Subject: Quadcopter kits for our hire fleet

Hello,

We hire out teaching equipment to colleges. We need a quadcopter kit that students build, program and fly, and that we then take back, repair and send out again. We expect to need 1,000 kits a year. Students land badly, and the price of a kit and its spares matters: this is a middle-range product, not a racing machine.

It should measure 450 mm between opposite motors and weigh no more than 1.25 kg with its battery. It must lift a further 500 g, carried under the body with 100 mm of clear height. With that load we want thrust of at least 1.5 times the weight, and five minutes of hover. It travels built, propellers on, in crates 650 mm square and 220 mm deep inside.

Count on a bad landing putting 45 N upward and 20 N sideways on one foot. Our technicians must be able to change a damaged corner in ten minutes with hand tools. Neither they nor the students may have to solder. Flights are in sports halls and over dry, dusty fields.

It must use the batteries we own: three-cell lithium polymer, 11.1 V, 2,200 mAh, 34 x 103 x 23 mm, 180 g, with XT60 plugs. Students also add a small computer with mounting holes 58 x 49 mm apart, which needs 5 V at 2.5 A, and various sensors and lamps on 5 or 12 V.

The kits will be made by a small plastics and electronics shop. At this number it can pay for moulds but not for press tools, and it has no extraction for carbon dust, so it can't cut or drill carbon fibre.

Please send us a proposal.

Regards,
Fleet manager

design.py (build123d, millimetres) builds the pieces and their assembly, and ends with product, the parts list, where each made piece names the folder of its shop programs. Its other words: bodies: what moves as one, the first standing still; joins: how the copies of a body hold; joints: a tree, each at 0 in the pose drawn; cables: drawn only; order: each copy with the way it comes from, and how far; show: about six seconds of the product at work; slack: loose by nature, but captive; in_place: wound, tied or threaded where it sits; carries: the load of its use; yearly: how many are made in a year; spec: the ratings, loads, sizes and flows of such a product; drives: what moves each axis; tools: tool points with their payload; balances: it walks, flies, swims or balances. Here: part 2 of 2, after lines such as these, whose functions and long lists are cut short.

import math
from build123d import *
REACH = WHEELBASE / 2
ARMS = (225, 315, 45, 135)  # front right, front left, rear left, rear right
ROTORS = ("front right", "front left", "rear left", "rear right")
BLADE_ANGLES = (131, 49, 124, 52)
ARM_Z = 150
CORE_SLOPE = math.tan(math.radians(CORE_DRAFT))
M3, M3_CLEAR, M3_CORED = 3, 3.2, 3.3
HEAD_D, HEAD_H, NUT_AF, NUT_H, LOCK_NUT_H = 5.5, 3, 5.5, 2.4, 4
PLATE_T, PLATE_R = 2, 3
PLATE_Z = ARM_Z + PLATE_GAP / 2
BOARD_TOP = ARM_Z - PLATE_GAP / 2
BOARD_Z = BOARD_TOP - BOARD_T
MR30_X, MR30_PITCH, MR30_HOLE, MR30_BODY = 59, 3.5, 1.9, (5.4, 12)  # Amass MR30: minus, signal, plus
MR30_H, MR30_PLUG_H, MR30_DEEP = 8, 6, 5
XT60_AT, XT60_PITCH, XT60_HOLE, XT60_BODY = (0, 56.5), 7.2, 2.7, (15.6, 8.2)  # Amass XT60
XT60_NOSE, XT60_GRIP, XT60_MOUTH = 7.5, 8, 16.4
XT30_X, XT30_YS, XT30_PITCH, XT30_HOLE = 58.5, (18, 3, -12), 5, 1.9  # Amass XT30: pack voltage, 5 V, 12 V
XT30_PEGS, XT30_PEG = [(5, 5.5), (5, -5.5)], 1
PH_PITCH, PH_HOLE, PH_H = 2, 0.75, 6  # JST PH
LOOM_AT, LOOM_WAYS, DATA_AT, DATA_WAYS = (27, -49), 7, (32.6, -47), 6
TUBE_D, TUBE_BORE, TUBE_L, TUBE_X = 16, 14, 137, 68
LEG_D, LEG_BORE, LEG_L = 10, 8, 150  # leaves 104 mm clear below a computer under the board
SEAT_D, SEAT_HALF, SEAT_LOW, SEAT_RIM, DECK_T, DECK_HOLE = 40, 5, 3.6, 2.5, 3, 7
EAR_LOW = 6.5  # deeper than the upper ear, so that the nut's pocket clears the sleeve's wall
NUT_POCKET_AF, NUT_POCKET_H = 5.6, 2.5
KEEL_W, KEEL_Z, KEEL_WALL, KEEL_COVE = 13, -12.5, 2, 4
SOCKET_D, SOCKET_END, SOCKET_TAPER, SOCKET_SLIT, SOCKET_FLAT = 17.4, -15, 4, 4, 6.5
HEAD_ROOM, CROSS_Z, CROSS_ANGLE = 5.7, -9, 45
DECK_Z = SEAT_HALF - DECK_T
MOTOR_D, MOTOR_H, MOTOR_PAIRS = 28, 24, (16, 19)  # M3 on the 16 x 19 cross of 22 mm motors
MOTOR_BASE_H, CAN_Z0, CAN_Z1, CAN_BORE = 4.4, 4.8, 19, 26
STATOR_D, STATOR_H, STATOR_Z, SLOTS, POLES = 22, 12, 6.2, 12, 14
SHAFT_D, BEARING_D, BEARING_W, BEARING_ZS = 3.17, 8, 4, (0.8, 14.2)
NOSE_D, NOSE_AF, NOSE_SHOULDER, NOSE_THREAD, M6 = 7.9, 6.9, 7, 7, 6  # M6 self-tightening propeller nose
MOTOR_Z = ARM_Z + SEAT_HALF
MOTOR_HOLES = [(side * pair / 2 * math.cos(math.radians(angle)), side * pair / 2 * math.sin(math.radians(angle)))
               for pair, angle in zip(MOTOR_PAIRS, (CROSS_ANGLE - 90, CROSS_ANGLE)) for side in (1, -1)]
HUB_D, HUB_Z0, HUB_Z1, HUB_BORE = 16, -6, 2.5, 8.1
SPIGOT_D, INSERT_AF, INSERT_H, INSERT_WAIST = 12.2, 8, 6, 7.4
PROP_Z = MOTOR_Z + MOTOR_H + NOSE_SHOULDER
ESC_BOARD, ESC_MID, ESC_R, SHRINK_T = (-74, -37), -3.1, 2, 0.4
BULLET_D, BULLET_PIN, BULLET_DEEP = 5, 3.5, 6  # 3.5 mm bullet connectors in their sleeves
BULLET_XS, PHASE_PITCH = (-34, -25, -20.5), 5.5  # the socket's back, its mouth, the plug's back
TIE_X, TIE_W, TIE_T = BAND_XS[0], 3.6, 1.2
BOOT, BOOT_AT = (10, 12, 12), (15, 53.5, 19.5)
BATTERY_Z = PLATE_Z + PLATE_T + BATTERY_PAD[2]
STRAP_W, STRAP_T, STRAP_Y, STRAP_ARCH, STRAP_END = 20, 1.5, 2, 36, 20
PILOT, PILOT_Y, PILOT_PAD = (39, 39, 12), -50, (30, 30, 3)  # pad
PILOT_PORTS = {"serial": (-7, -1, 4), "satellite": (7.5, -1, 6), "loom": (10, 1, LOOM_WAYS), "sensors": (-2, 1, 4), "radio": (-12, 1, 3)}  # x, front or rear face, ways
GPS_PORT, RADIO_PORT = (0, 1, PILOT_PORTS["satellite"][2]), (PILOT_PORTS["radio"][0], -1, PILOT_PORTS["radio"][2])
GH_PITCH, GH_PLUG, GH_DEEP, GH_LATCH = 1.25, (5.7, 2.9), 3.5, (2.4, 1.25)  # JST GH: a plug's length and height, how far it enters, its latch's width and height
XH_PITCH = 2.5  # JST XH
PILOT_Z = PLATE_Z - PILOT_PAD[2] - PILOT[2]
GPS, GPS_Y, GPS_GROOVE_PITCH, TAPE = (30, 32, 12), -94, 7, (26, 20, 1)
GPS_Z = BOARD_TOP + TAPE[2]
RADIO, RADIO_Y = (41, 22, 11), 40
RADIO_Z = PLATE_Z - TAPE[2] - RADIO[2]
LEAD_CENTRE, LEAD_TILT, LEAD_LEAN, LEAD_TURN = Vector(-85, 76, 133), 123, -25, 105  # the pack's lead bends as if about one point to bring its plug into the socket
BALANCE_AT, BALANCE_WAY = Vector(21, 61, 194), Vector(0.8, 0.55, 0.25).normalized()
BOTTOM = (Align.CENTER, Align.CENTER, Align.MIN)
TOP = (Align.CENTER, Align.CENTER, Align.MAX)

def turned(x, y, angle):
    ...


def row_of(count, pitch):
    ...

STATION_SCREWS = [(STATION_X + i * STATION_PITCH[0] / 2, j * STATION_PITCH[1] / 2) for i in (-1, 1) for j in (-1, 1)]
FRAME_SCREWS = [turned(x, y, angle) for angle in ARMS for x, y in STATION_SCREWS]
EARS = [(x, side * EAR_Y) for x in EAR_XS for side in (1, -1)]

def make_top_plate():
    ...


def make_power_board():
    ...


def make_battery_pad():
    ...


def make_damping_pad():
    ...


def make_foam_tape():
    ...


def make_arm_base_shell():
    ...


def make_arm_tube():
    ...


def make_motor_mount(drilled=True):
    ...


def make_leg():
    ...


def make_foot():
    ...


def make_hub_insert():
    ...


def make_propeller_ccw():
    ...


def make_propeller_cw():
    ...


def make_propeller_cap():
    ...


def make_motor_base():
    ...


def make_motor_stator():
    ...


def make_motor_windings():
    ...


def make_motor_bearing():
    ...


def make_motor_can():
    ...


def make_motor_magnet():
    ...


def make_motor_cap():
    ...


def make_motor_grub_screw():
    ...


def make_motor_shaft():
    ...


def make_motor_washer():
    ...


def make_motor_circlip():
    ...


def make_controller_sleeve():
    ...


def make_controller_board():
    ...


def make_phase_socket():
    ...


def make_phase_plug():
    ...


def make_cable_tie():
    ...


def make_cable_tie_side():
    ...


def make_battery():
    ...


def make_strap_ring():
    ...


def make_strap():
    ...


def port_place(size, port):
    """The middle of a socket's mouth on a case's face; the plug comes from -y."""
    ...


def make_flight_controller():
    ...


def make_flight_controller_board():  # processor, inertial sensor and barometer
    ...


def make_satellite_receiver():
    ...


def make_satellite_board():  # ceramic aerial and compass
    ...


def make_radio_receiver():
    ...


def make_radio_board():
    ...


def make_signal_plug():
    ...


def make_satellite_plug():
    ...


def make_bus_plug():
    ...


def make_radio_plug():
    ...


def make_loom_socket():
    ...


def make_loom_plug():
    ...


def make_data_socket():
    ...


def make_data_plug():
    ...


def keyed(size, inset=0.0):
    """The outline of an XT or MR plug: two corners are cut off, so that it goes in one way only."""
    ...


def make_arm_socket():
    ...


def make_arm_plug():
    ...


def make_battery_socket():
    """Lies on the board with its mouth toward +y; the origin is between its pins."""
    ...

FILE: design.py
def make_battery_plug():
    outside, nose = keyed(XT60_BODY), keyed(XT60_BODY, 1.1)
    with BuildPart() as plug:
        extrude(outside, amount=XT60_GRIP)
        extrude(nose, amount=XT60_GRIP + XT60_NOSE)
        with Locations((0, 0, XT60_GRIP + XT60_NOSE)):
            with GridLocations(XT60_PITCH, 0, 2, 1):
                Hole(1.75, XT60_NOSE)
    return plug.part


def make_balance_plug():
    """JST XH, four ways, in its grip."""
    with BuildPart() as plug:
        with BuildSketch():
            RectangleRounded(14, 6, 1.5)
        extrude(amount=15)
        Box(11, 4.4, 22, align=BOTTOM)
        with Locations((0, 0, 22)):
            with GridLocations(XH_PITCH, 0, 4, 1):
                Box(1.2, 1.2, 8, mode=Mode.SUBTRACT)
    return plug.part


def make_outlet_socket():
    """Hangs under the board with its nose toward +x; the origin is between its pins."""
    nose = keyed((8.8, 3.9))
    with BuildPart() as socket:
        with Locations((5, 0, 0)):
            Box(6, 10, 5.2, align=TOP)
        with Locations((5, 0, 0)):
            Box(2, 12.4, 5.2, align=TOP)
        with Locations(*XT30_PEGS):
            Cylinder(XT30_PEG / 2 - 0.1, 2.2, align=BOTTOM)
        with BuildSketch(Plane.YZ.offset(8)):
            with Locations((0, -2.6)):
                add(nose, rotation=180)  # Amass XT30: the cut corners lie at the minus pole
        extrude(amount=6)
        with GridLocations(0, XT30_PITCH, 1, 2):
            with Locations((0, 0, -3.4)):
                Cylinder(XT30_HOLE / 2 - 0.1, 5.6, align=BOTTOM)
                with Locations((1.2, 0, 0)):
                    Box(2.4, 1.4, 1.6, align=BOTTOM)
            with Locations((14, 0, -2.6)):
                Cylinder(1, 10, rotation=(0, 90, 0), mode=Mode.SUBTRACT)
    return socket.part


def screw(length):
    with BuildPart() as bolt:
        Cylinder(HEAD_D / 2, HEAD_H, align=BOTTOM)
        chamfer(bolt.edges().group_by(Axis.Z)[-1], 0.25)
        Cylinder(M3 / 2, length, align=TOP)
        chamfer(bolt.edges().group_by(Axis.Z)[0], 0.35)
        with BuildSketch(Plane.XY.offset(HEAD_H)):
            RegularPolygon(1.25, 6, major_radius=False)
        extrude(amount=-1.6, mode=Mode.SUBTRACT)
    return bolt.part


def make_frame_screw():
    return screw(45)


def make_clamp_screw():
    return screw(12)


def make_motor_screw():
    return screw(6)


def make_leg_screw():
    return screw(18)


def make_nut():
    with BuildPart() as nut:
        with BuildSketch():
            RegularPolygon(NUT_AF / 2, 6, major_radius=False)
            Circle(M3 / 2, mode=Mode.SUBTRACT)
        extrude(amount=NUT_H)
    return nut.part


def make_lock_nut():
    plain = make_nut()
    with BuildPart() as nut:
        add(plain)
        with Locations((0, 0, NUT_H)):
            Cylinder(NUT_AF / 2 - 0.15, LOCK_NUT_H - NUT_H, align=BOTTOM)  # the collar round the nylon ring
        chamfer(nut.edges().group_by(Axis.Z)[-1], 0.4)
        Cylinder(M3 / 2, LOCK_NUT_H, align=BOTTOM, mode=Mode.SUBTRACT)
    return nut.part


# ================================================================ places
STATIONS = [Rot(0, 0, angle) * Pos(0, 0, ARM_Z) for angle in ARMS]
MOUNTS = [station * Pos(REACH, 0, 0) for station in STATIONS]
MOTORS = [mount * Pos(0, 0, SEAT_HALF) for mount in MOUNTS]
AXES = [turned(REACH, 0, angle) for angle in ARMS]
PROPS = [Pos(x, y, PROP_Z) * Rot(0, 0, angle) for (x, y), angle in zip(AXES, BLADE_ANGLES)]
CROSSES = [mount * Rot(0, 0, CROSS_ANGLE) * Pos(0, 0, CROSS_Z) * Rot(0, 90, 0) for mount in MOUNTS]
CROSS_SEAT = SOCKET_FLAT - (DECK_Z - CROSS_Z - HEAD_D / 2) * CORE_SLOPE
PHASES = [mount * Pos(0, k * PHASE_PITCH, KEEL_Z + ESC_MID) for mount in MOUNTS for k in (-1, 0, 1)]
ARM_SOCKETS = [Rot(0, 0, angle) * Pos(MR30_X, 0, BOARD_TOP) for angle in ARMS]
FLIP, ABOUT = Rot(180, 0, 0), Rot(0, 0, 180)
PORTS = {name: Pos(0, PILOT_Y, PILOT_Z) * port_place(PILOT, port) for name, port in PILOT_PORTS.items()}
PORTS["satellite end"] = Pos(0, GPS_Y, GPS_Z) * port_place(GPS, GPS_PORT)
PORTS["radio end"] = Pos(0, RADIO_Y, RADIO_Z) * port_place(RADIO, RADIO_PORT)
PLUGGED_IN = Plane((XT60_AT[0], XT60_AT[1] + XT60_MOUTH + XT60_GRIP, BOARD_TOP + XT60_BODY[1] / 2), (-1, 0, 0), (0, -1, 0)).location
PLUG = Pos(LEAD_CENTRE) * Rot(0, 0, -LEAD_TURN) * Rot(LEAD_LEAN, 0, 0) * Rot(0, -LEAD_TILT, 0) * Pos(-LEAD_CENTRE) * PLUGGED_IN
BALANCE = Plane(BALANCE_AT, BALANCE_WAY.cross(Vector(0, 0, 1)), BALANCE_WAY).location * Rot(0, 0, -50)

if __name__ == "__main__":
    shell, tube, mount, leg, foot, nut = make_arm_base_shell(), make_arm_tube(), make_motor_mount(), make_leg(), make_foot(), make_nut()
    frame_screw, clamp_screw, motor_screw, leg_screw = make_frame_screw(), make_clamp_screw(), make_motor_screw(), make_leg_screw()
    base, stator, windings, bearing = make_motor_base(), make_motor_stator(), make_motor_windings(), make_motor_bearing()
    can, magnet, bell, grub, shaft = make_motor_can(), make_motor_magnet(), make_motor_cap(), make_motor_grub_screw(), make_motor_shaft()
    washer, circlip, lock_nut = make_motor_washer(), make_motor_circlip(), make_lock_nut()
    phase_socket, phase_plug = make_phase_socket(), make_phase_plug()
    ccw, cw, insert, cap = make_propeller_ccw(), make_propeller_cw(), make_hub_insert(), make_propeller_cap()
    sleeve, controller, tie, tape = make_controller_sleeve(), make_controller_board(), make_cable_tie(), make_foam_tape()
    arm_socket, arm_plug, outlet = make_arm_socket(), make_arm_plug(), make_outlet_socket()
    satellite_plug, bus_plug, radio_plug = make_satellite_plug(), make_bus_plug(), make_radio_plug()
    assembly = Compound(children=[
        Pos(0, 0, BOARD_Z) * make_power_board(),  # Power board-1
        Pos(0, 0, PLATE_Z) * make_top_plate(),  # Top plate-1
        *[station * side * shell for side in (FLIP, Pos()) for station in STATIONS],  # Arm base shell
        *[Pos(x, y, PLATE_Z + PLATE_T) * frame_screw for x, y in FRAME_SCREWS],  # Frame screw
        *[station * Pos(x, y, BOARD_Z - ARM_Z - NUT_H) * nut for station in STATIONS for x, y in STATION_SCREWS],  # Frame nut
        *[station * Pos(TUBE_X, 0, 0) * tube for station in STATIONS],  # Arm tube
        *[place * mount for place in MOUNTS],  # Motor mount
        *[place * Pos(x, y, SEAT_HALF) * clamp_screw for place in MOUNTS for x, y in EARS],  # Clamp screw
        *[place * Pos(x, y, NUT_POCKET_H - EAR_LOW - NUT_H) * nut for place in MOUNTS for x, y in EARS],  # Clamp nut
        *[place * Rot(0, 0, CROSS_ANGLE) * Pos(0, 0, DECK_Z - LEG_L) * leg for place in MOUNTS],  # Leg
        *[place * Pos(0, 0, CROSS_SEAT) * leg_screw for place in CROSSES],  # Leg screw
        *[place * Pos(0, 0, -CROSS_SEAT) * FLIP * lock_nut for place in CROSSES],  # Leg nut
        *[Pos(x, y, 0) * foot for x, y in AXES[:2]],  # Front foot
        *[Pos(x, y, 0) * foot for x, y in AXES[2:]],  # Rear foot
        *[place * base for place in MOTORS],  # Motor base
        *[place * stator for place in MOTORS],  # Motor stator
        *[place * windings for place in MOTORS],  # Motor windings
        *[place * Pos(0, 0, z) * bearing for place in MOTORS for z in BEARING_ZS],  # Motor bearing
        *[place * can for place in MOTORS],  # Motor can
        *[place * Rot(0, 0, k * 360 / POLES) * magnet for place in MOTORS for k in range(POLES)],  # Motor magnet
        *[place * bell for place in MOTORS],  # Motor cap
        *[place * grub for place in MOTORS],  # Motor grub screw
        *[place * shaft for place in MOTORS],  # Motor shaft
        *[place * washer for place in MOTORS],  # Motor washer
        *[place * circlip for place in MOTORS],  # Motor circlip
        *[place * Pos(x, y, DECK_Z) * FLIP * motor_screw for place in MOUNTS for x, y in MOTOR_HOLES],  # Motor screw
        *[place * ccw for place in PROPS[0::2]],  # Propeller CCW
        *[place * cw for place in PROPS[1::2]],  # Propeller CW
        *[place * insert for place in PROPS[0::2]],  # Right-hand insert
        *[place * insert for place in PROPS[1::2]],  # Left-hand insert
        *[place * Pos(0, 0, HUB_Z1) * cap for place in PROPS[0::2]],  # Silver cap
        *[place * Pos(0, 0, HUB_Z1) * cap for place in PROPS[1::2]],  # Black cap
        *[place * Pos(0, 0, KEEL_Z) * sleeve for place in MOUNTS],  # Speed controller
        *[place * Pos(0, 0, KEEL_Z) * controller for place in MOUNTS],  # Speed controller board
        *[place * phase_socket for place in PHASES],  # Phase socket
        *[place * phase_plug for place in PHASES],  # Phase plug
        MOUNTS[0] * Pos(TIE_X, 0, 0) * make_cable_tie_side(),  # Side cable tie-1
        *[place * Pos(TIE_X, 0, 0) * side * tie for place, side in zip(MOUNTS[1:], (ABOUT, Pos(), ABOUT))],  # Cable tie
        *[place * arm_socket for place in ARM_SOCKETS],  # Arm socket
        *[place * Pos(0, 0, MR30_H) * arm_plug for place in ARM_SOCKETS],  # Arm plug
        Pos(*XT60_AT, BOARD_TOP) * make_battery_socket(),  # Battery socket-1
        *[Pos(XT30_X, y, BOARD_Z) * outlet for y in XT30_YS],  # Outlet socket
        Pos(*LOOM_AT, BOARD_TOP) * make_loom_socket(),  # Loom socket-1
        Pos(*LOOM_AT, BOARD_TOP) * make_loom_plug(),  # Loom plug-1
        Pos(*DATA_AT, BOARD_TOP) * make_data_socket(),  # Data socket-1
        Pos(*DATA_AT, BOARD_TOP) * make_data_plug(),  # Data plug-1
        Pos(0, PILOT_Y, PLATE_Z - PILOT_PAD[2]) * make_damping_pad(),  # Damping pad-1
        Pos(0, PILOT_Y, PILOT_Z) * make_flight_controller(),  # Flight controller-1
        Pos(0, PILOT_Y, PILOT_Z) * make_flight_controller_board(),  # Flight controller board-1
        Pos(0, GPS_Y, BOARD_TOP) * tape,  # Foam tape-1
        Pos(0, GPS_Y, GPS_Z) * make_satellite_receiver(),  # Satellite receiver-1
        Pos(0, GPS_Y, GPS_Z) * make_satellite_board(),  # Satellite board-1
        Pos(0, RADIO_Y, PLATE_Z - TAPE[2]) * tape,  # Foam tape-2
        Pos(0, RADIO_Y, RADIO_Z) * make_radio_receiver(),  # Radio receiver-1
        Pos(0, RADIO_Y, RADIO_Z) * make_radio_board(),  # Radio board-1
        PORTS["loom"] * make_signal_plug(),  # Signal plug-1
        *[PORTS[name] * satellite_plug for name in ("satellite", "satellite end")],  # Satellite plug
        *[PORTS[name] * bus_plug for name in ("serial", "sensors")],  # Bus plug
        *[PORTS[name] * radio_plug for name in ("radio", "radio end")],  # Radio plug
        Pos(0, 0, PLATE_Z + PLATE_T) * make_battery_pad(),  # Battery pad-1
        Pos(0, 0, BATTERY_Z) * make_battery(),  # Battery-1
        PLUG * make_battery_plug(),  # Battery plug-1
        BALANCE * make_balance_plug(),  # Balance plug-1
        Pos(0, STRAP_Y, PLATE_Z) * make_strap(),  # Battery strap-1
        Pos(0, STRAP_Y, PLATE_Z) * make_strap_ring(),  # Strap ring-1
    ])


# ================================================================ cables
def rounded(vector, digits):
    return [round(v, digits) for v in vector]


def lead(d, finish, corners, radius, place=Pos()):
    """A cable along straight runs through the corners, bent to that radius at each."""
    corners = [(place * Pos(*corner)).position for corner in corners]
    ways = [(b - a).normalized() for a, b in zip(corners, corners[1:])]
    points = [(corners[0], ways[0])]
    for corner, before, after in zip(corners[1:], ways, ways[1:]):
        half = math.radians(before.get_angle(after)) / 2
        run, bulge = radius * math.tan(half), radius / math.cos(half) - radius
        points += [(corner - before * run, before), (corner + (after - before).normalized() * bulge, (before + after).normalized()), (corner + after * run, after)]
    points.append((corners[-1], ways[-1]))
    points = [now for last, now in zip([None] + points, points) if not last or (now[0] - last[0]).length > 0.3]
    return {"d": d, "finish": finish, "through": [["frame", rounded(at, 2), rounded(way, 3)] for at, way in points]}


def arm_leads(mount):
    """Supply and signal from the arm's plug through the tube to the speed controller, and its three phases through their connectors to the motor."""
    x, top, mid = MR30_X - REACH, BOARD_TOP + MR30_H + MR30_PLUG_H - ARM_Z, KEEL_Z + ESC_MID
    leads = []
    for side, finish, loop in ((1, "red plastic", -81.3), (-1, "black rubber", -83.8)):
        y = side * MR30_PITCH
        leads.append(lead(2.2, finish, [(x, y, top), (x, y, 2.6), (-60, side * 4.2, 3), (-11.5, side * 4.2, 3), (-11.5, side * 8.8, -11.2), (loop, side * 8.8, -11.2),
                                        (loop, -side * 5.5, mid), (ESC_BOARD[0], -side * 5.5, mid)], 7.2, mount))
    leads.append(lead(1.2, "white plastic", [(x, 0, top), (x, 0, 2), (-60, 5.6, 0), (-13.5, 5.6, 0), (-13.5, 10.6, -11.8), (-79, 10.6, -11.8), (-79, 2.5, mid - 0.5), (ESC_BOARD[0], 2.5, mid - 0.5)], 4.3, mount))
    for k in (-1, 0, 1):  # the spare length hangs in a loop beside the leg
        x, y, z = -13.2 + 1.9 * k, PHASE_PITCH * k, SEAT_HALF + 1.7
        leads.append(lead(1.6, "black rubber", [(BULLET_XS[2], y, mid), (x, y, mid), (x, -21, -22), (x - 2, -21, -9 - 1.3 * k), (-16.5, 2 * k, -5.8 - 0.7 * k), (-16.5, 2 * k, z), (-6.5, 2 * k, z)], 5.2, mount))
    return leads


def plug_back(name, out=0.0):
    return tuple((PORTS[name] * Pos(0, GH_DEEP - GH_PLUG[0] - out, 0)).position)


def battery_leads():
    """The main leads are 105 mm long; the way behind the top plate to the socket's mouth, with room to push the plug in, takes 95."""
    (x, y, _), z = BOOT_AT, BATTERY_Z + BOOT_AT[2]
    leads = []
    for side, finish in ((1, "red plastic"), (-1, "black rubber")):
        end, before = ((PLUG * Pos(-side * XT60_PITCH / 2, 0, -back)).position for back in (0, 4))
        held = [["battery plug", rounded(at, 2), rounded((end - before).normalized(), 3)] for at in (before, end)]
        free = [["frame", at, rounded(Vector(way).normalized(), 3)] for at, way in (([x + 2 * side, y + BOOT[1] / 2, z - 4], (-1.2, 1, 0.5)), ([8 + 2 * side, 102 + side, 178], (-0.6, 0.5, -0.6)))]
        leads.append({"d": 3.6, "finish": finish, "through": free + held})
    for k, finish in enumerate(("red plastic", "black rubber", "black rubber", "black rubber")):
        end = (BALANCE * Pos((k - 1.5) * XH_PITCH, 0, 0)).position
        leads.append(lead(1.2, finish, [(x - 1 + 0.7 * k, y + 5 - 1.4 * k, z), tuple(end)], 0))
    return leads


def satellite_leads():
    """Six wires, for supply, serial line and compass, loop back from the flight controller's front to the satellite receiver."""
    leads, (x, y, z), (x_end, y_end, z_end) = [], plug_back("satellite"), plug_back("satellite end")
    for finish, across in zip(("red plastic", "white plastic", "white plastic", "white plastic", "white plastic", "black rubber"), row_of(GPS_PORT[2], GH_PITCH)):
        leads.append(lead(1, finish, [(x + across, y, z), (x + across, y - 7, z), (x_end + 2 + across, y - 7, 149), (x_end + across, y_end + 12, 149),
                                      (x_end + across, y_end + 12, z_end), (x_end + across, y_end, z_end)], 3.3))
    return leads


PH_TOP = BOARD_TOP + PH_H + 2


def serial_leads():
    """Ground and the computer's two serial lines, from the data plug under the flight controller to its front."""
    leads, (x, y, z) = [], plug_back("serial")
    for finish, pin, across in zip(("black rubber", "white plastic", "red plastic"), row_of(DATA_WAYS, PH_PITCH)[3:], row_of(PILOT_PORTS["serial"][2], GH_PITCH)):
        back, side = DATA_AT[1] + pin, -19 - across
        leads.append(lead(1, finish, [(x + across, y, z), (x + across, y - 6.5 - across, z - 1), (side, y - 6.5 - across, 153), (side, back, 147),
                                      (DATA_AT[0], back, 147), (DATA_AT[0], back, PH_TOP)], 3.3))
    return leads


SENSOR_PIN = (DATA_AT[0], DATA_AT[1] + row_of(DATA_WAYS, PH_PITCH)[1])
SIGNAL_LEADS = [
    lead(2.6, "black rubber", [(*LOOM_AT, PH_TOP), (*LOOM_AT, PH_TOP + 12), (LOOM_AT[0], -16, plug_back("loom")[2] - 4), plug_back("loom", 12), plug_back("loom")], 8.2),
    lead(2, "black rubber", [(*SENSOR_PIN, PH_TOP), (*SENSOR_PIN, PH_TOP + 12), (SENSOR_PIN[0], -11, PH_TOP + 12), plug_back("sensors", 17), plug_back("sensors")], 6.5),
    lead(2, "black rubber", [plug_back("radio"), plug_back("radio end")], 0),
    lead(1.2, "grey plastic", [(RADIO[0] / 2, RADIO_Y, RADIO_Z + 5), (RADIO[0] / 2 + 8, RADIO_Y, RADIO_Z + 5), (RADIO[0] / 2 + 12, -10, RADIO_Z + 8)], 6),
]


def numbered(name, numbers):
    return [f"{name}-{n}" for n in numbers]


def of_arm(name, arm, each=1):
    """The copies of a piece that belong to arm 0, 1, 2 or 3."""
    return numbered(name, range(arm * each + 1, (arm + 1) * each + 1))


def outward(arm, angle=0):
    return rounded((*turned(1, 0, ARMS[arm] + angle), 0), 4)


def propeller_copies(arm):
    names = (("Propeller CCW", "Right-hand insert", "Silver cap"), ("Propeller CW", "Left-hand insert", "Black cap"))[arm % 2]
    return [f"{name}-{arm // 2 + 1}" for name in names]


def bell_copies(arm):
    return of_arm("Motor magnet", arm, POLES) + [f"Motor {name}-{arm + 1}" for name in ("can", "cap", "grub screw", "shaft", "washer", "circlip")]


def motor_copies(arm):
    return [f"Motor {name}-{arm + 1}" for name in ("base", "stator", "windings")] + of_arm("Motor bearing", arm, 2) + bell_copies(arm)


UP, DOWN = [0, 0, 1], [0, 0, -1]
FEET = ["Front foot-1", "Front foot-2", "Rear foot-1", "Rear foot-2"]
TIES = ["Side cable tie-1", *numbered("Cable tie", (1, 2, 3))]


def put(copies, way, travel):
    return {"put": [copies] if isinstance(copies, str) else copies, "from": way, "travel": travel}


def arm_steps(arm):
    n = arm + 1
    return {"group": f"arm {n}", "steps": [
        {"put": [f"Motor mount-{n}"]},
        put(of_arm("Clamp nut", arm, 4), DOWN, 20),
        put(motor_copies(arm), UP, 20),
        put(of_arm("Motor screw", arm, 4), DOWN, 30),
        put(f"Arm tube-{n}", outward(arm, 180), 60),
        put(of_arm("Clamp screw", arm, 4), UP, 20),
        put(f"Leg-{n}", DOWN, 25),
        put(f"Leg screw-{n}", outward(arm, CROSS_ANGLE), 35),
        put(f"Leg nut-{n}", outward(arm, CROSS_ANGLE + 180), 6),
        put(FEET[arm], DOWN, 25),
        put([f"Speed controller-{n}", f"Speed controller board-{n}"], DOWN, 20),
        put(of_arm("Phase socket", arm, 3), outward(arm), 5),
        put(of_arm("Phase plug", arm, 3), outward(arm), BULLET_DEEP + 1),
        {"put": [TIES[arm]], "in_place": "tied"},
    ]}


PROP_CCW = "self-tightening propeller 9450, anticlockwise, M6 right-hand, balanced"
PROP_CW = "self-tightening propeller 9450, clockwise, M6 left-hand, balanced"
MOTOR = "brushless outrunner motor 2212, 920 KV, 11.1 V 18 A, 12 slots, 14 poles, M6 nose (two right-hand, two left-hand)"
ESC = "brushless speed controller 20 A, 25 A for 10 s, 11.1 V, in shrink sleeve"
AUTOPILOT = "flight controller 5 V 1 W, 32 bit, with inertial sensor and barometer, 39 x 39"
SATELLITE = "satellite receiver with compass, 5 V 0.3 W, 10 Hz"
RECEIVER = "radio receiver 2.4 GHz, 5 V 0.2 W"
STRAP = "hook-and-loop strap 20 x 350 with steel ring"
TIE = {"bought": "cable tie 3.6 x 140, nylon, 180 N", "material": "pa66", "finish": "black plastic", "grams": 0.7, "flexible": True}
LAMINATE = "phenolic laminate"
NYLON, ORANGE, RED, YELLOW, AMBER = "PA6-GF30", "#ff8a4c plastic", "red anodised", "#f6cf3a plastic", "#e0a030 plastic"
IVORY = "#efe6d2 plastic"
INSERT_THREAD = [{"male": False, "d": M6, "pitch": 1, "from": [0, 0, 0], "to": [0, 0, INSERT_H]}]


def unit(name, material, finish, grams, **more):
    return {"bought": name, "material": material, "finish": finish, "grams": grams, **more}


product = {
    "name": "DIY quadcopter kit, 450 mm",
    "yearly": 1000,
    "pieces": {
        "Power board": {"folder": "power_board", "material": "FR4", "finish": "black plastic"},
        "Top plate": {"folder": "top_plate", "material": LAMINATE, "finish": "#303032 plastic"},
        "Arm base shell": {"folder": "arm_base_shell", "material": NYLON, "finish": ORANGE},
        "Motor mount": {"folder": "motor_mount", "material": NYLON, "finish": ORANGE},
        "Front foot": {"folder": "foot", "material": "silicone", "finish": "black rubber"},
        "Rear foot": {"folder": "foot", "material": "silicone", "finish": "#f0453c plastic"},
        "Battery pad": {"folder": "battery_pad", "material": "rubber", "finish": "black rubber"},
        "Damping pad": {"folder": "damping_pad", "material": "foam", "finish": "black foam"},
        "Foam tape": {"folder": "foam_tape", "material": "foam", "finish": "black foam"},
        "Arm tube": unit("carbon fibre tube 16 x 14, roll-wrapped twill, cut to 137", "carbon fibre", "#303032 plastic", 9.8),
        "Leg": unit("carbon fibre tube 10 x 8, roll-wrapped twill, cut to 150", "carbon fibre", "#303032 plastic", 6.5),
        "Frame screw": {"bought": "ISO4762 M3x45", "finish": "blackened steel"},  # 0.25 N m, 400 N
        "Clamp screw": {"bought": "ISO4762 M3x12", "finish": "blackened steel"},  # 0.25 N m, 400 N
        "Motor screw": {"bought": "ISO4762 M3x6", "finish": "blackened steel"},
        "Leg screw": {"bought": "ISO4762 M3x18", "finish": "blackened steel"},  # 0.15 N m, 250 N
        "Frame nut": {"bought": "ISO4032 M3"},
        "Clamp nut": {"bought": "ISO4032 M3"},
        "Leg nut": {"bought": "ISO10511 M3"},
        "Propeller CCW": unit(PROP_CCW, NYLON, "#4c4c4e plastic", 10.5),
        "Right-hand insert": unit(PROP_CCW, "brass", "brass", 1.3, threads=INSERT_THREAD),
        "Silver cap": unit(PROP_CCW, "aluminium", "aluminium", 1.3),
        "Propeller CW": unit(PROP_CW, NYLON, "#4c4c4e plastic", 10.5),
        "Left-hand insert": unit(PROP_CW, "brass", "brass", 1.3, threads=INSERT_THREAD),
        "Black cap": unit(PROP_CW, "aluminium", "black anodised", 1.3),
        "Motor base": unit(MOTOR, "aluminium", RED, 6, threads=[{"male": False, "d": M3, "pitch": 0.5, "from": [x, y, 0], "to": [x, y, MOTOR_BASE_H]} for x, y in MOTOR_HOLES]),
        "Motor stator": unit(MOTOR, "silicon steel", "steel", 13),
        "Motor windings": unit(MOTOR, "copper", "copper", 10),
        "Motor bearing": unit(MOTOR, "bearing steel", "steel", 0.8),
        "Motor can": unit(MOTOR, "steel", "black paint", 9.4),
        "Motor magnet": unit(MOTOR, "neodymium", "nickel", 0.6),
        "Motor cap": unit(MOTOR, "aluminium", RED, 4.6, threads=[{"male": True, "d": M6, "pitch": 1, "from": [0, 0, MOTOR_H + NOSE_SHOULDER], "to": [0, 0, MOTOR_H + NOSE_SHOULDER + NOSE_THREAD]}]),
        "Motor grub screw": unit(MOTOR, "steel", "blackened steel", 0.1),
        "Motor shaft": unit(MOTOR, "hardened steel", "steel", 1.8),
        "Motor washer": unit(MOTOR, "brass", "brass", 0.03),
        "Motor circlip": unit(MOTOR, "spring steel", "blackened steel", 0.08),
        "Speed controller": unit(ESC, "polyolefin", "black plastic", 2),
        "Speed controller board": unit(ESC, "FR4", "green plastic", 20),
        "Phase socket": unit("bullet socket 3.5 mm, 40 A, sleeved", "brass", "black rubber", 0.7),
        "Phase plug": unit("bullet plug 3.5 mm, 40 A, sleeved", "brass", "black rubber", 0.6),
        "Cable tie": TIE,
        "Side cable tie": TIE,
        "Arm socket": unit("MR30 board socket, 3 poles, 30 A peak", "pa66", AMBER, 1.2),
        "Arm plug": unit("MR30 cable plug, 3 poles, 30 A peak", "pa66", AMBER, 1.2),
        "Battery socket": unit("XT60PW board socket, 60 A", "pa66", YELLOW, 4),
        "Outlet socket": unit("XT30PW board socket, 15 A", "pa66", YELLOW, 1.3),
        "Loom socket": unit("JST PH board socket, 7 ways, 2 A", "pa66", "white plastic", 0.5),
        "Loom plug": unit("JST PH cable plug, 7 ways, 2 A", "pa66", "white plastic", 0.4),
        "Data socket": unit("JST PH board socket, 6 ways, 2 A", "pa66", "white plastic", 0.4),
        "Data plug": unit("JST PH cable plug, 6 ways, 2 A", "pa66", "white plastic", 0.35),
        "Signal plug": unit("JST GH cable plug, 7 ways, 1 A", "pa66", "white plastic", 0.2),
        "Satellite plug": unit("JST GH cable plug, 6 ways, 1 A", "pa66", "white plastic", 0.18),
        "Bus plug": unit("JST GH cable plug, 4 ways, 1 A", "pa66", "white plastic", 0.13),
        "Radio plug": unit("JST GH cable plug, 3 ways, 1 A", "pa66", "white plastic", 0.1),
        "Flight controller": unit(AUTOPILOT, "ABS", "black plastic", 5),
        "Flight controller board": unit(AUTOPILOT, "FR4", IVORY, 10),
        "Satellite receiver": unit(SATELLITE, "ABS", "#2c2c38 plastic", 4),
        "Satellite board": unit(SATELLITE, "FR4", IVORY, 16),
        "Radio receiver": unit(RECEIVER, "ABS", "black plastic", 3),
        "Radio board": unit(RECEIVER, "FR4", IVORY, 4),
        "Battery": unit("lithium polymer battery pack 3S, 11.1 V, 2200 mAh, 35C", "lithium polymer", "black plastic", 180),
        "Battery plug": unit("XT60 cable plug, 60 A", "pa66", YELLOW, 3.5),
        "Balance plug": unit("JST XH balance plug, 4 ways, with grip", "pa66", "white plastic", 1),
        "Battery strap": unit(STRAP, "fabric", "black fabric", 6),
        "Strap ring": unit(STRAP, "steel", "steel", 1.5),
    },
    "bodies": {"frame": ["Power board-1"], "battery plug": ["Battery plug-1"], **{f"{name} rotor": bell_copies(k) + propeller_copies(k) for k, name in enumerate(ROTORS)}},
    "joins": [
        *[[f"Motor mount-{k + 1}", f"Arm tube-{k + 1}", "clamp"] for k in range(4)],
        *[[f"Arm base shell-{k + 1}", f"Arm tube-{k % 4 + 1}", "clamp"] for k in range(8)],
        *[[FEET[k], f"Leg-{k + 1}", "press"] for k in range(4)],
        *[[TIES[k], f"{name}-{k + 1}", "tie"] for k in range(4) for name in ("Motor mount", "Speed controller")],  # a ratchet tie, drawn tight
        *[[socket, "Power board-1", "solder"] for socket in (*numbered("Arm socket", (1, 2, 3, 4)), *numbered("Outlet socket", (1, 2, 3)), "Battery socket-1", "Loom socket-1", "Data socket-1")],
        *[[socket, f"Speed controller board-{k + 1}", "solder"] for k in range(4) for socket in of_arm("Phase socket", k, 3)],  # with no length of wire between
        *[[f"Phase plug-{n}", f"Phase socket-{n}", "press"] for n in range(1, len(PHASES) + 1)],
        *[[f"Arm plug-{k + 1}", f"Arm socket-{k + 1}", "press"] for k in range(4)],
        ["Loom plug-1", "Loom socket-1", "press"], ["Data plug-1", "Data socket-1", "press"],
        *[[plug, "Flight controller board-1", "press"] for plug in ("Signal plug-1", "Satellite plug-1", "Bus plug-1", "Bus plug-2", "Radio plug-1")],
        ["Satellite plug-2", "Satellite board-1", "press"], ["Radio plug-2", "Radio board-1", "press"],
        ["Damping pad-1", "Top plate-1", "glue"], ["Flight controller-1", "Damping pad-1", "glue"],
        ["Foam tape-1", "Power board-1", "glue"], ["Satellite receiver-1", "Foam tape-1", "glue"],
        ["Foam tape-2", "Top plate-1", "glue"], ["Radio receiver-1", "Foam tape-2", "glue"],
        ["Battery pad-1", "Top plate-1", "glue"], ["Battery strap-1", "Top plate-1", "tie"], ["Battery strap-1", "Battery-1", "tie"],
    ],
    "joints": [
        *[{"name": name, "type": "hinge", "on": "frame", "moves": f"{name} rotor", "at": [*AXES[k], MOTOR_Z], "axis": UP} for k, name in enumerate(ROTORS)],
        {"name": "battery lead", "type": "ball", "on": "frame", "moves": "battery plug", "at": list(LEAD_CENTRE), "axis": UP, "slack": True},  # no axis of the craft: the plug hangs free on its two wires
    ],
    # 920 rpm/V at 11.1 V gives 10,200 rpm; 0.0104 N m/A gives 0.16 N m at 15 A and 0.19 N m at 18 A.
    # A propeller asks 0.04 N m in hover (5,000 rpm), 0.05 with the payload (6,100 rpm) and 0.10 at full throttle (8,500 rpm, 7.4 N, 10.4 A).
    # Thrust to weight is 2.7 without the payload and 1.9 with it; at the 10.2 V of a spent pack a rotor gives 6.4 N, so 2.4 and 1.6.
    "drives": [{"joint": name, "by": [f"Motor stator-{k + 1}", f"Motor can-{k + 1}"], "rated": 0.16, "peak": 0.19, "speed": 10200 * 6, "brake": False} for k, name in enumerate(ROTORS)],
    "tools": [{"on": "Power board-1", "at": [0, 0, BOARD_Z], "payload_kg": 0.5}],
    "balances": True,
    #   11.1 V: pack (77 A) - red and black 3.6 mm leads - XT60 plug and socket (60 A lasting) - 60 A time-lag fuse - the board's planes.
    #     At full throttle the four motors take 42 A and all else 6 A; their peak of 72 A lasts only the second of a spin-up, which plug and fuse bear.
    #     An XT30 outlet has pack voltage behind a 4 A resettable fuse.
    #   5 V for flying, 2 A: an AP63205 of its own, for the flight controller (0.2 A) and both receivers (0.1 A); no outlet or header is on it.
    #   5 V for add-ons, 5 A: XL4015, with one 3 A resettable fuse to the computer headers (2.5 A) and another to an XT30 outlet (1.5 A).
    #   3.3 V, 0.3 A: AMS1117 from the headers' 5 V, for the sensor header and the power lamp.
    #   12 V, 0.5 A: MT3608 behind a 1.1 A resettable fuse, for an XT30 outlet.
    # Motors, 18 A each: MR30 plug - plus, minus and signal wire inside the arm tube - 20 A speed controller - three phase wires with bullet connectors.
    #   They have no brake, encoder or fan; the speed controller reads the back-EMF.
    # Flight controller, with gyroscopes, accelerometers and barometer: a seven-way loom from the board, wired pin for pin.
    #   Pins 1 to 4: motor signals for front right, rear left, front left and rear right; 5: pack voltage reading; 6: ground; 7: 5 V.
    # Computer and sensors: the data plug takes the headers' serial lines to the flight controller's serial port, and the sensor header's I2C lines to its I2C port.
    # Satellite receiver and compass: six wires to the flight controller's satellite port. Radio receiver: one three-core lead, and its aerial.
    # The pack has no cut-out of its own, which would drop the craft: the flight controller lands it at 10.2 V, and the speed controllers stop at 9 V.
    "cables": [*[cable for place in MOUNTS for cable in arm_leads(place)], *battery_leads(), *satellite_leads(), *serial_leads(), *SIGNAL_LEADS],
    "order": [
        *[arm_steps(k) for k in range(4)],
        {"group": "lid", "steps": [
            {"put": ["Top plate-1"]},
            put(["Damping pad-1", "Foam tape-2"], DOWN, 10),
            put(["Flight controller-1", "Flight controller board-1"], DOWN, 20),
            put(["Radio receiver-1", "Radio board-1"], DOWN, 20),
            put(["Bus plug-1", "Satellite plug-1", "Radio plug-2"], [0, -1, 0], 10),
            put(["Signal plug-1", "Bus plug-2", "Radio plug-1"], [0, 1, 0], 10),
            put("Battery pad-1", UP, 10),
        ]},
        {"put": ["Power board-1"]},
        put([*numbered("Arm socket", (1, 2, 3, 4)), "Battery socket-1", "Loom socket-1", "Data socket-1"], UP, 15),
        put(numbered("Outlet socket", (1, 2, 3)), DOWN, 15),
        put(numbered("Arm base shell", (1, 2, 3, 4)), UP, 20),
        *[put(f"@arm {k + 1}", UP, 40) for k in range(4)],
        put(numbered("Arm base shell", (5, 6, 7, 8)), UP, 25),
        put([*numbered("Arm plug", (1, 2, 3, 4)), "Loom plug-1", "Data plug-1"], UP, 35),
        put("Foam tape-1", UP, 10),
        put(["Satellite receiver-1", "Satellite board-1"], UP, 20),
        put("Satellite plug-2", [0, 1, 0], 10),
        put("@lid", UP, 30),
        put(numbered("Frame screw", range(1, 17)), UP, 50),
        put(numbered("Frame nut", range(1, 17)), DOWN, 10),
        put(["Battery-1", "Battery plug-1", "Balance plug-1"], UP, 30),
        put("Strap ring-1", UP, 20),
        {"put": ["Battery strap-1"], "in_place": "threaded"},
        *[put(propeller_copies(k), UP, 25) for k in range(4)],
    ],
    "show": [
        {"move": {"battery lead.tilt": LEAD_TILT, "battery lead.lean": LEAD_LEAN + 15, "battery lead.turn": LEAD_TURN}, "seconds": 0.8},
        {"move": {"battery lead.lean": LEAD_LEAN}, "seconds": 0.4},
        {"move": dict(zip(ROTORS, (360, -360, 360, -360))), "seconds": 1.2},
        {"move": dict(zip(ROTORS, (1800, -1800, 1800, -1800))), "seconds": 2, "steady": True},
        {"move": dict(zip(ROTORS, (3240, -2700, 3240, -2700))), "seconds": 1.6, "steady": True},
    ],
    "carries": [{"on": ["Power board-1"], "newtons": 5}],
    "spec": {"grams": 1100, "volts": 11.1, "loads": [
        *[{"on": f"Motor base-{k + 1}", "newtons": 8, "way": UP} for k in range(4)],  # full thrust
        {"on": FEET[0], "newtons": 45, "way": UP},  # the moment of a landing at 3 g on one leg, with the payload
        {"on": FEET[0], "newtons": 20, "way": outward(0, 90)},  # a foot that drags in such a landing
    ]},
}
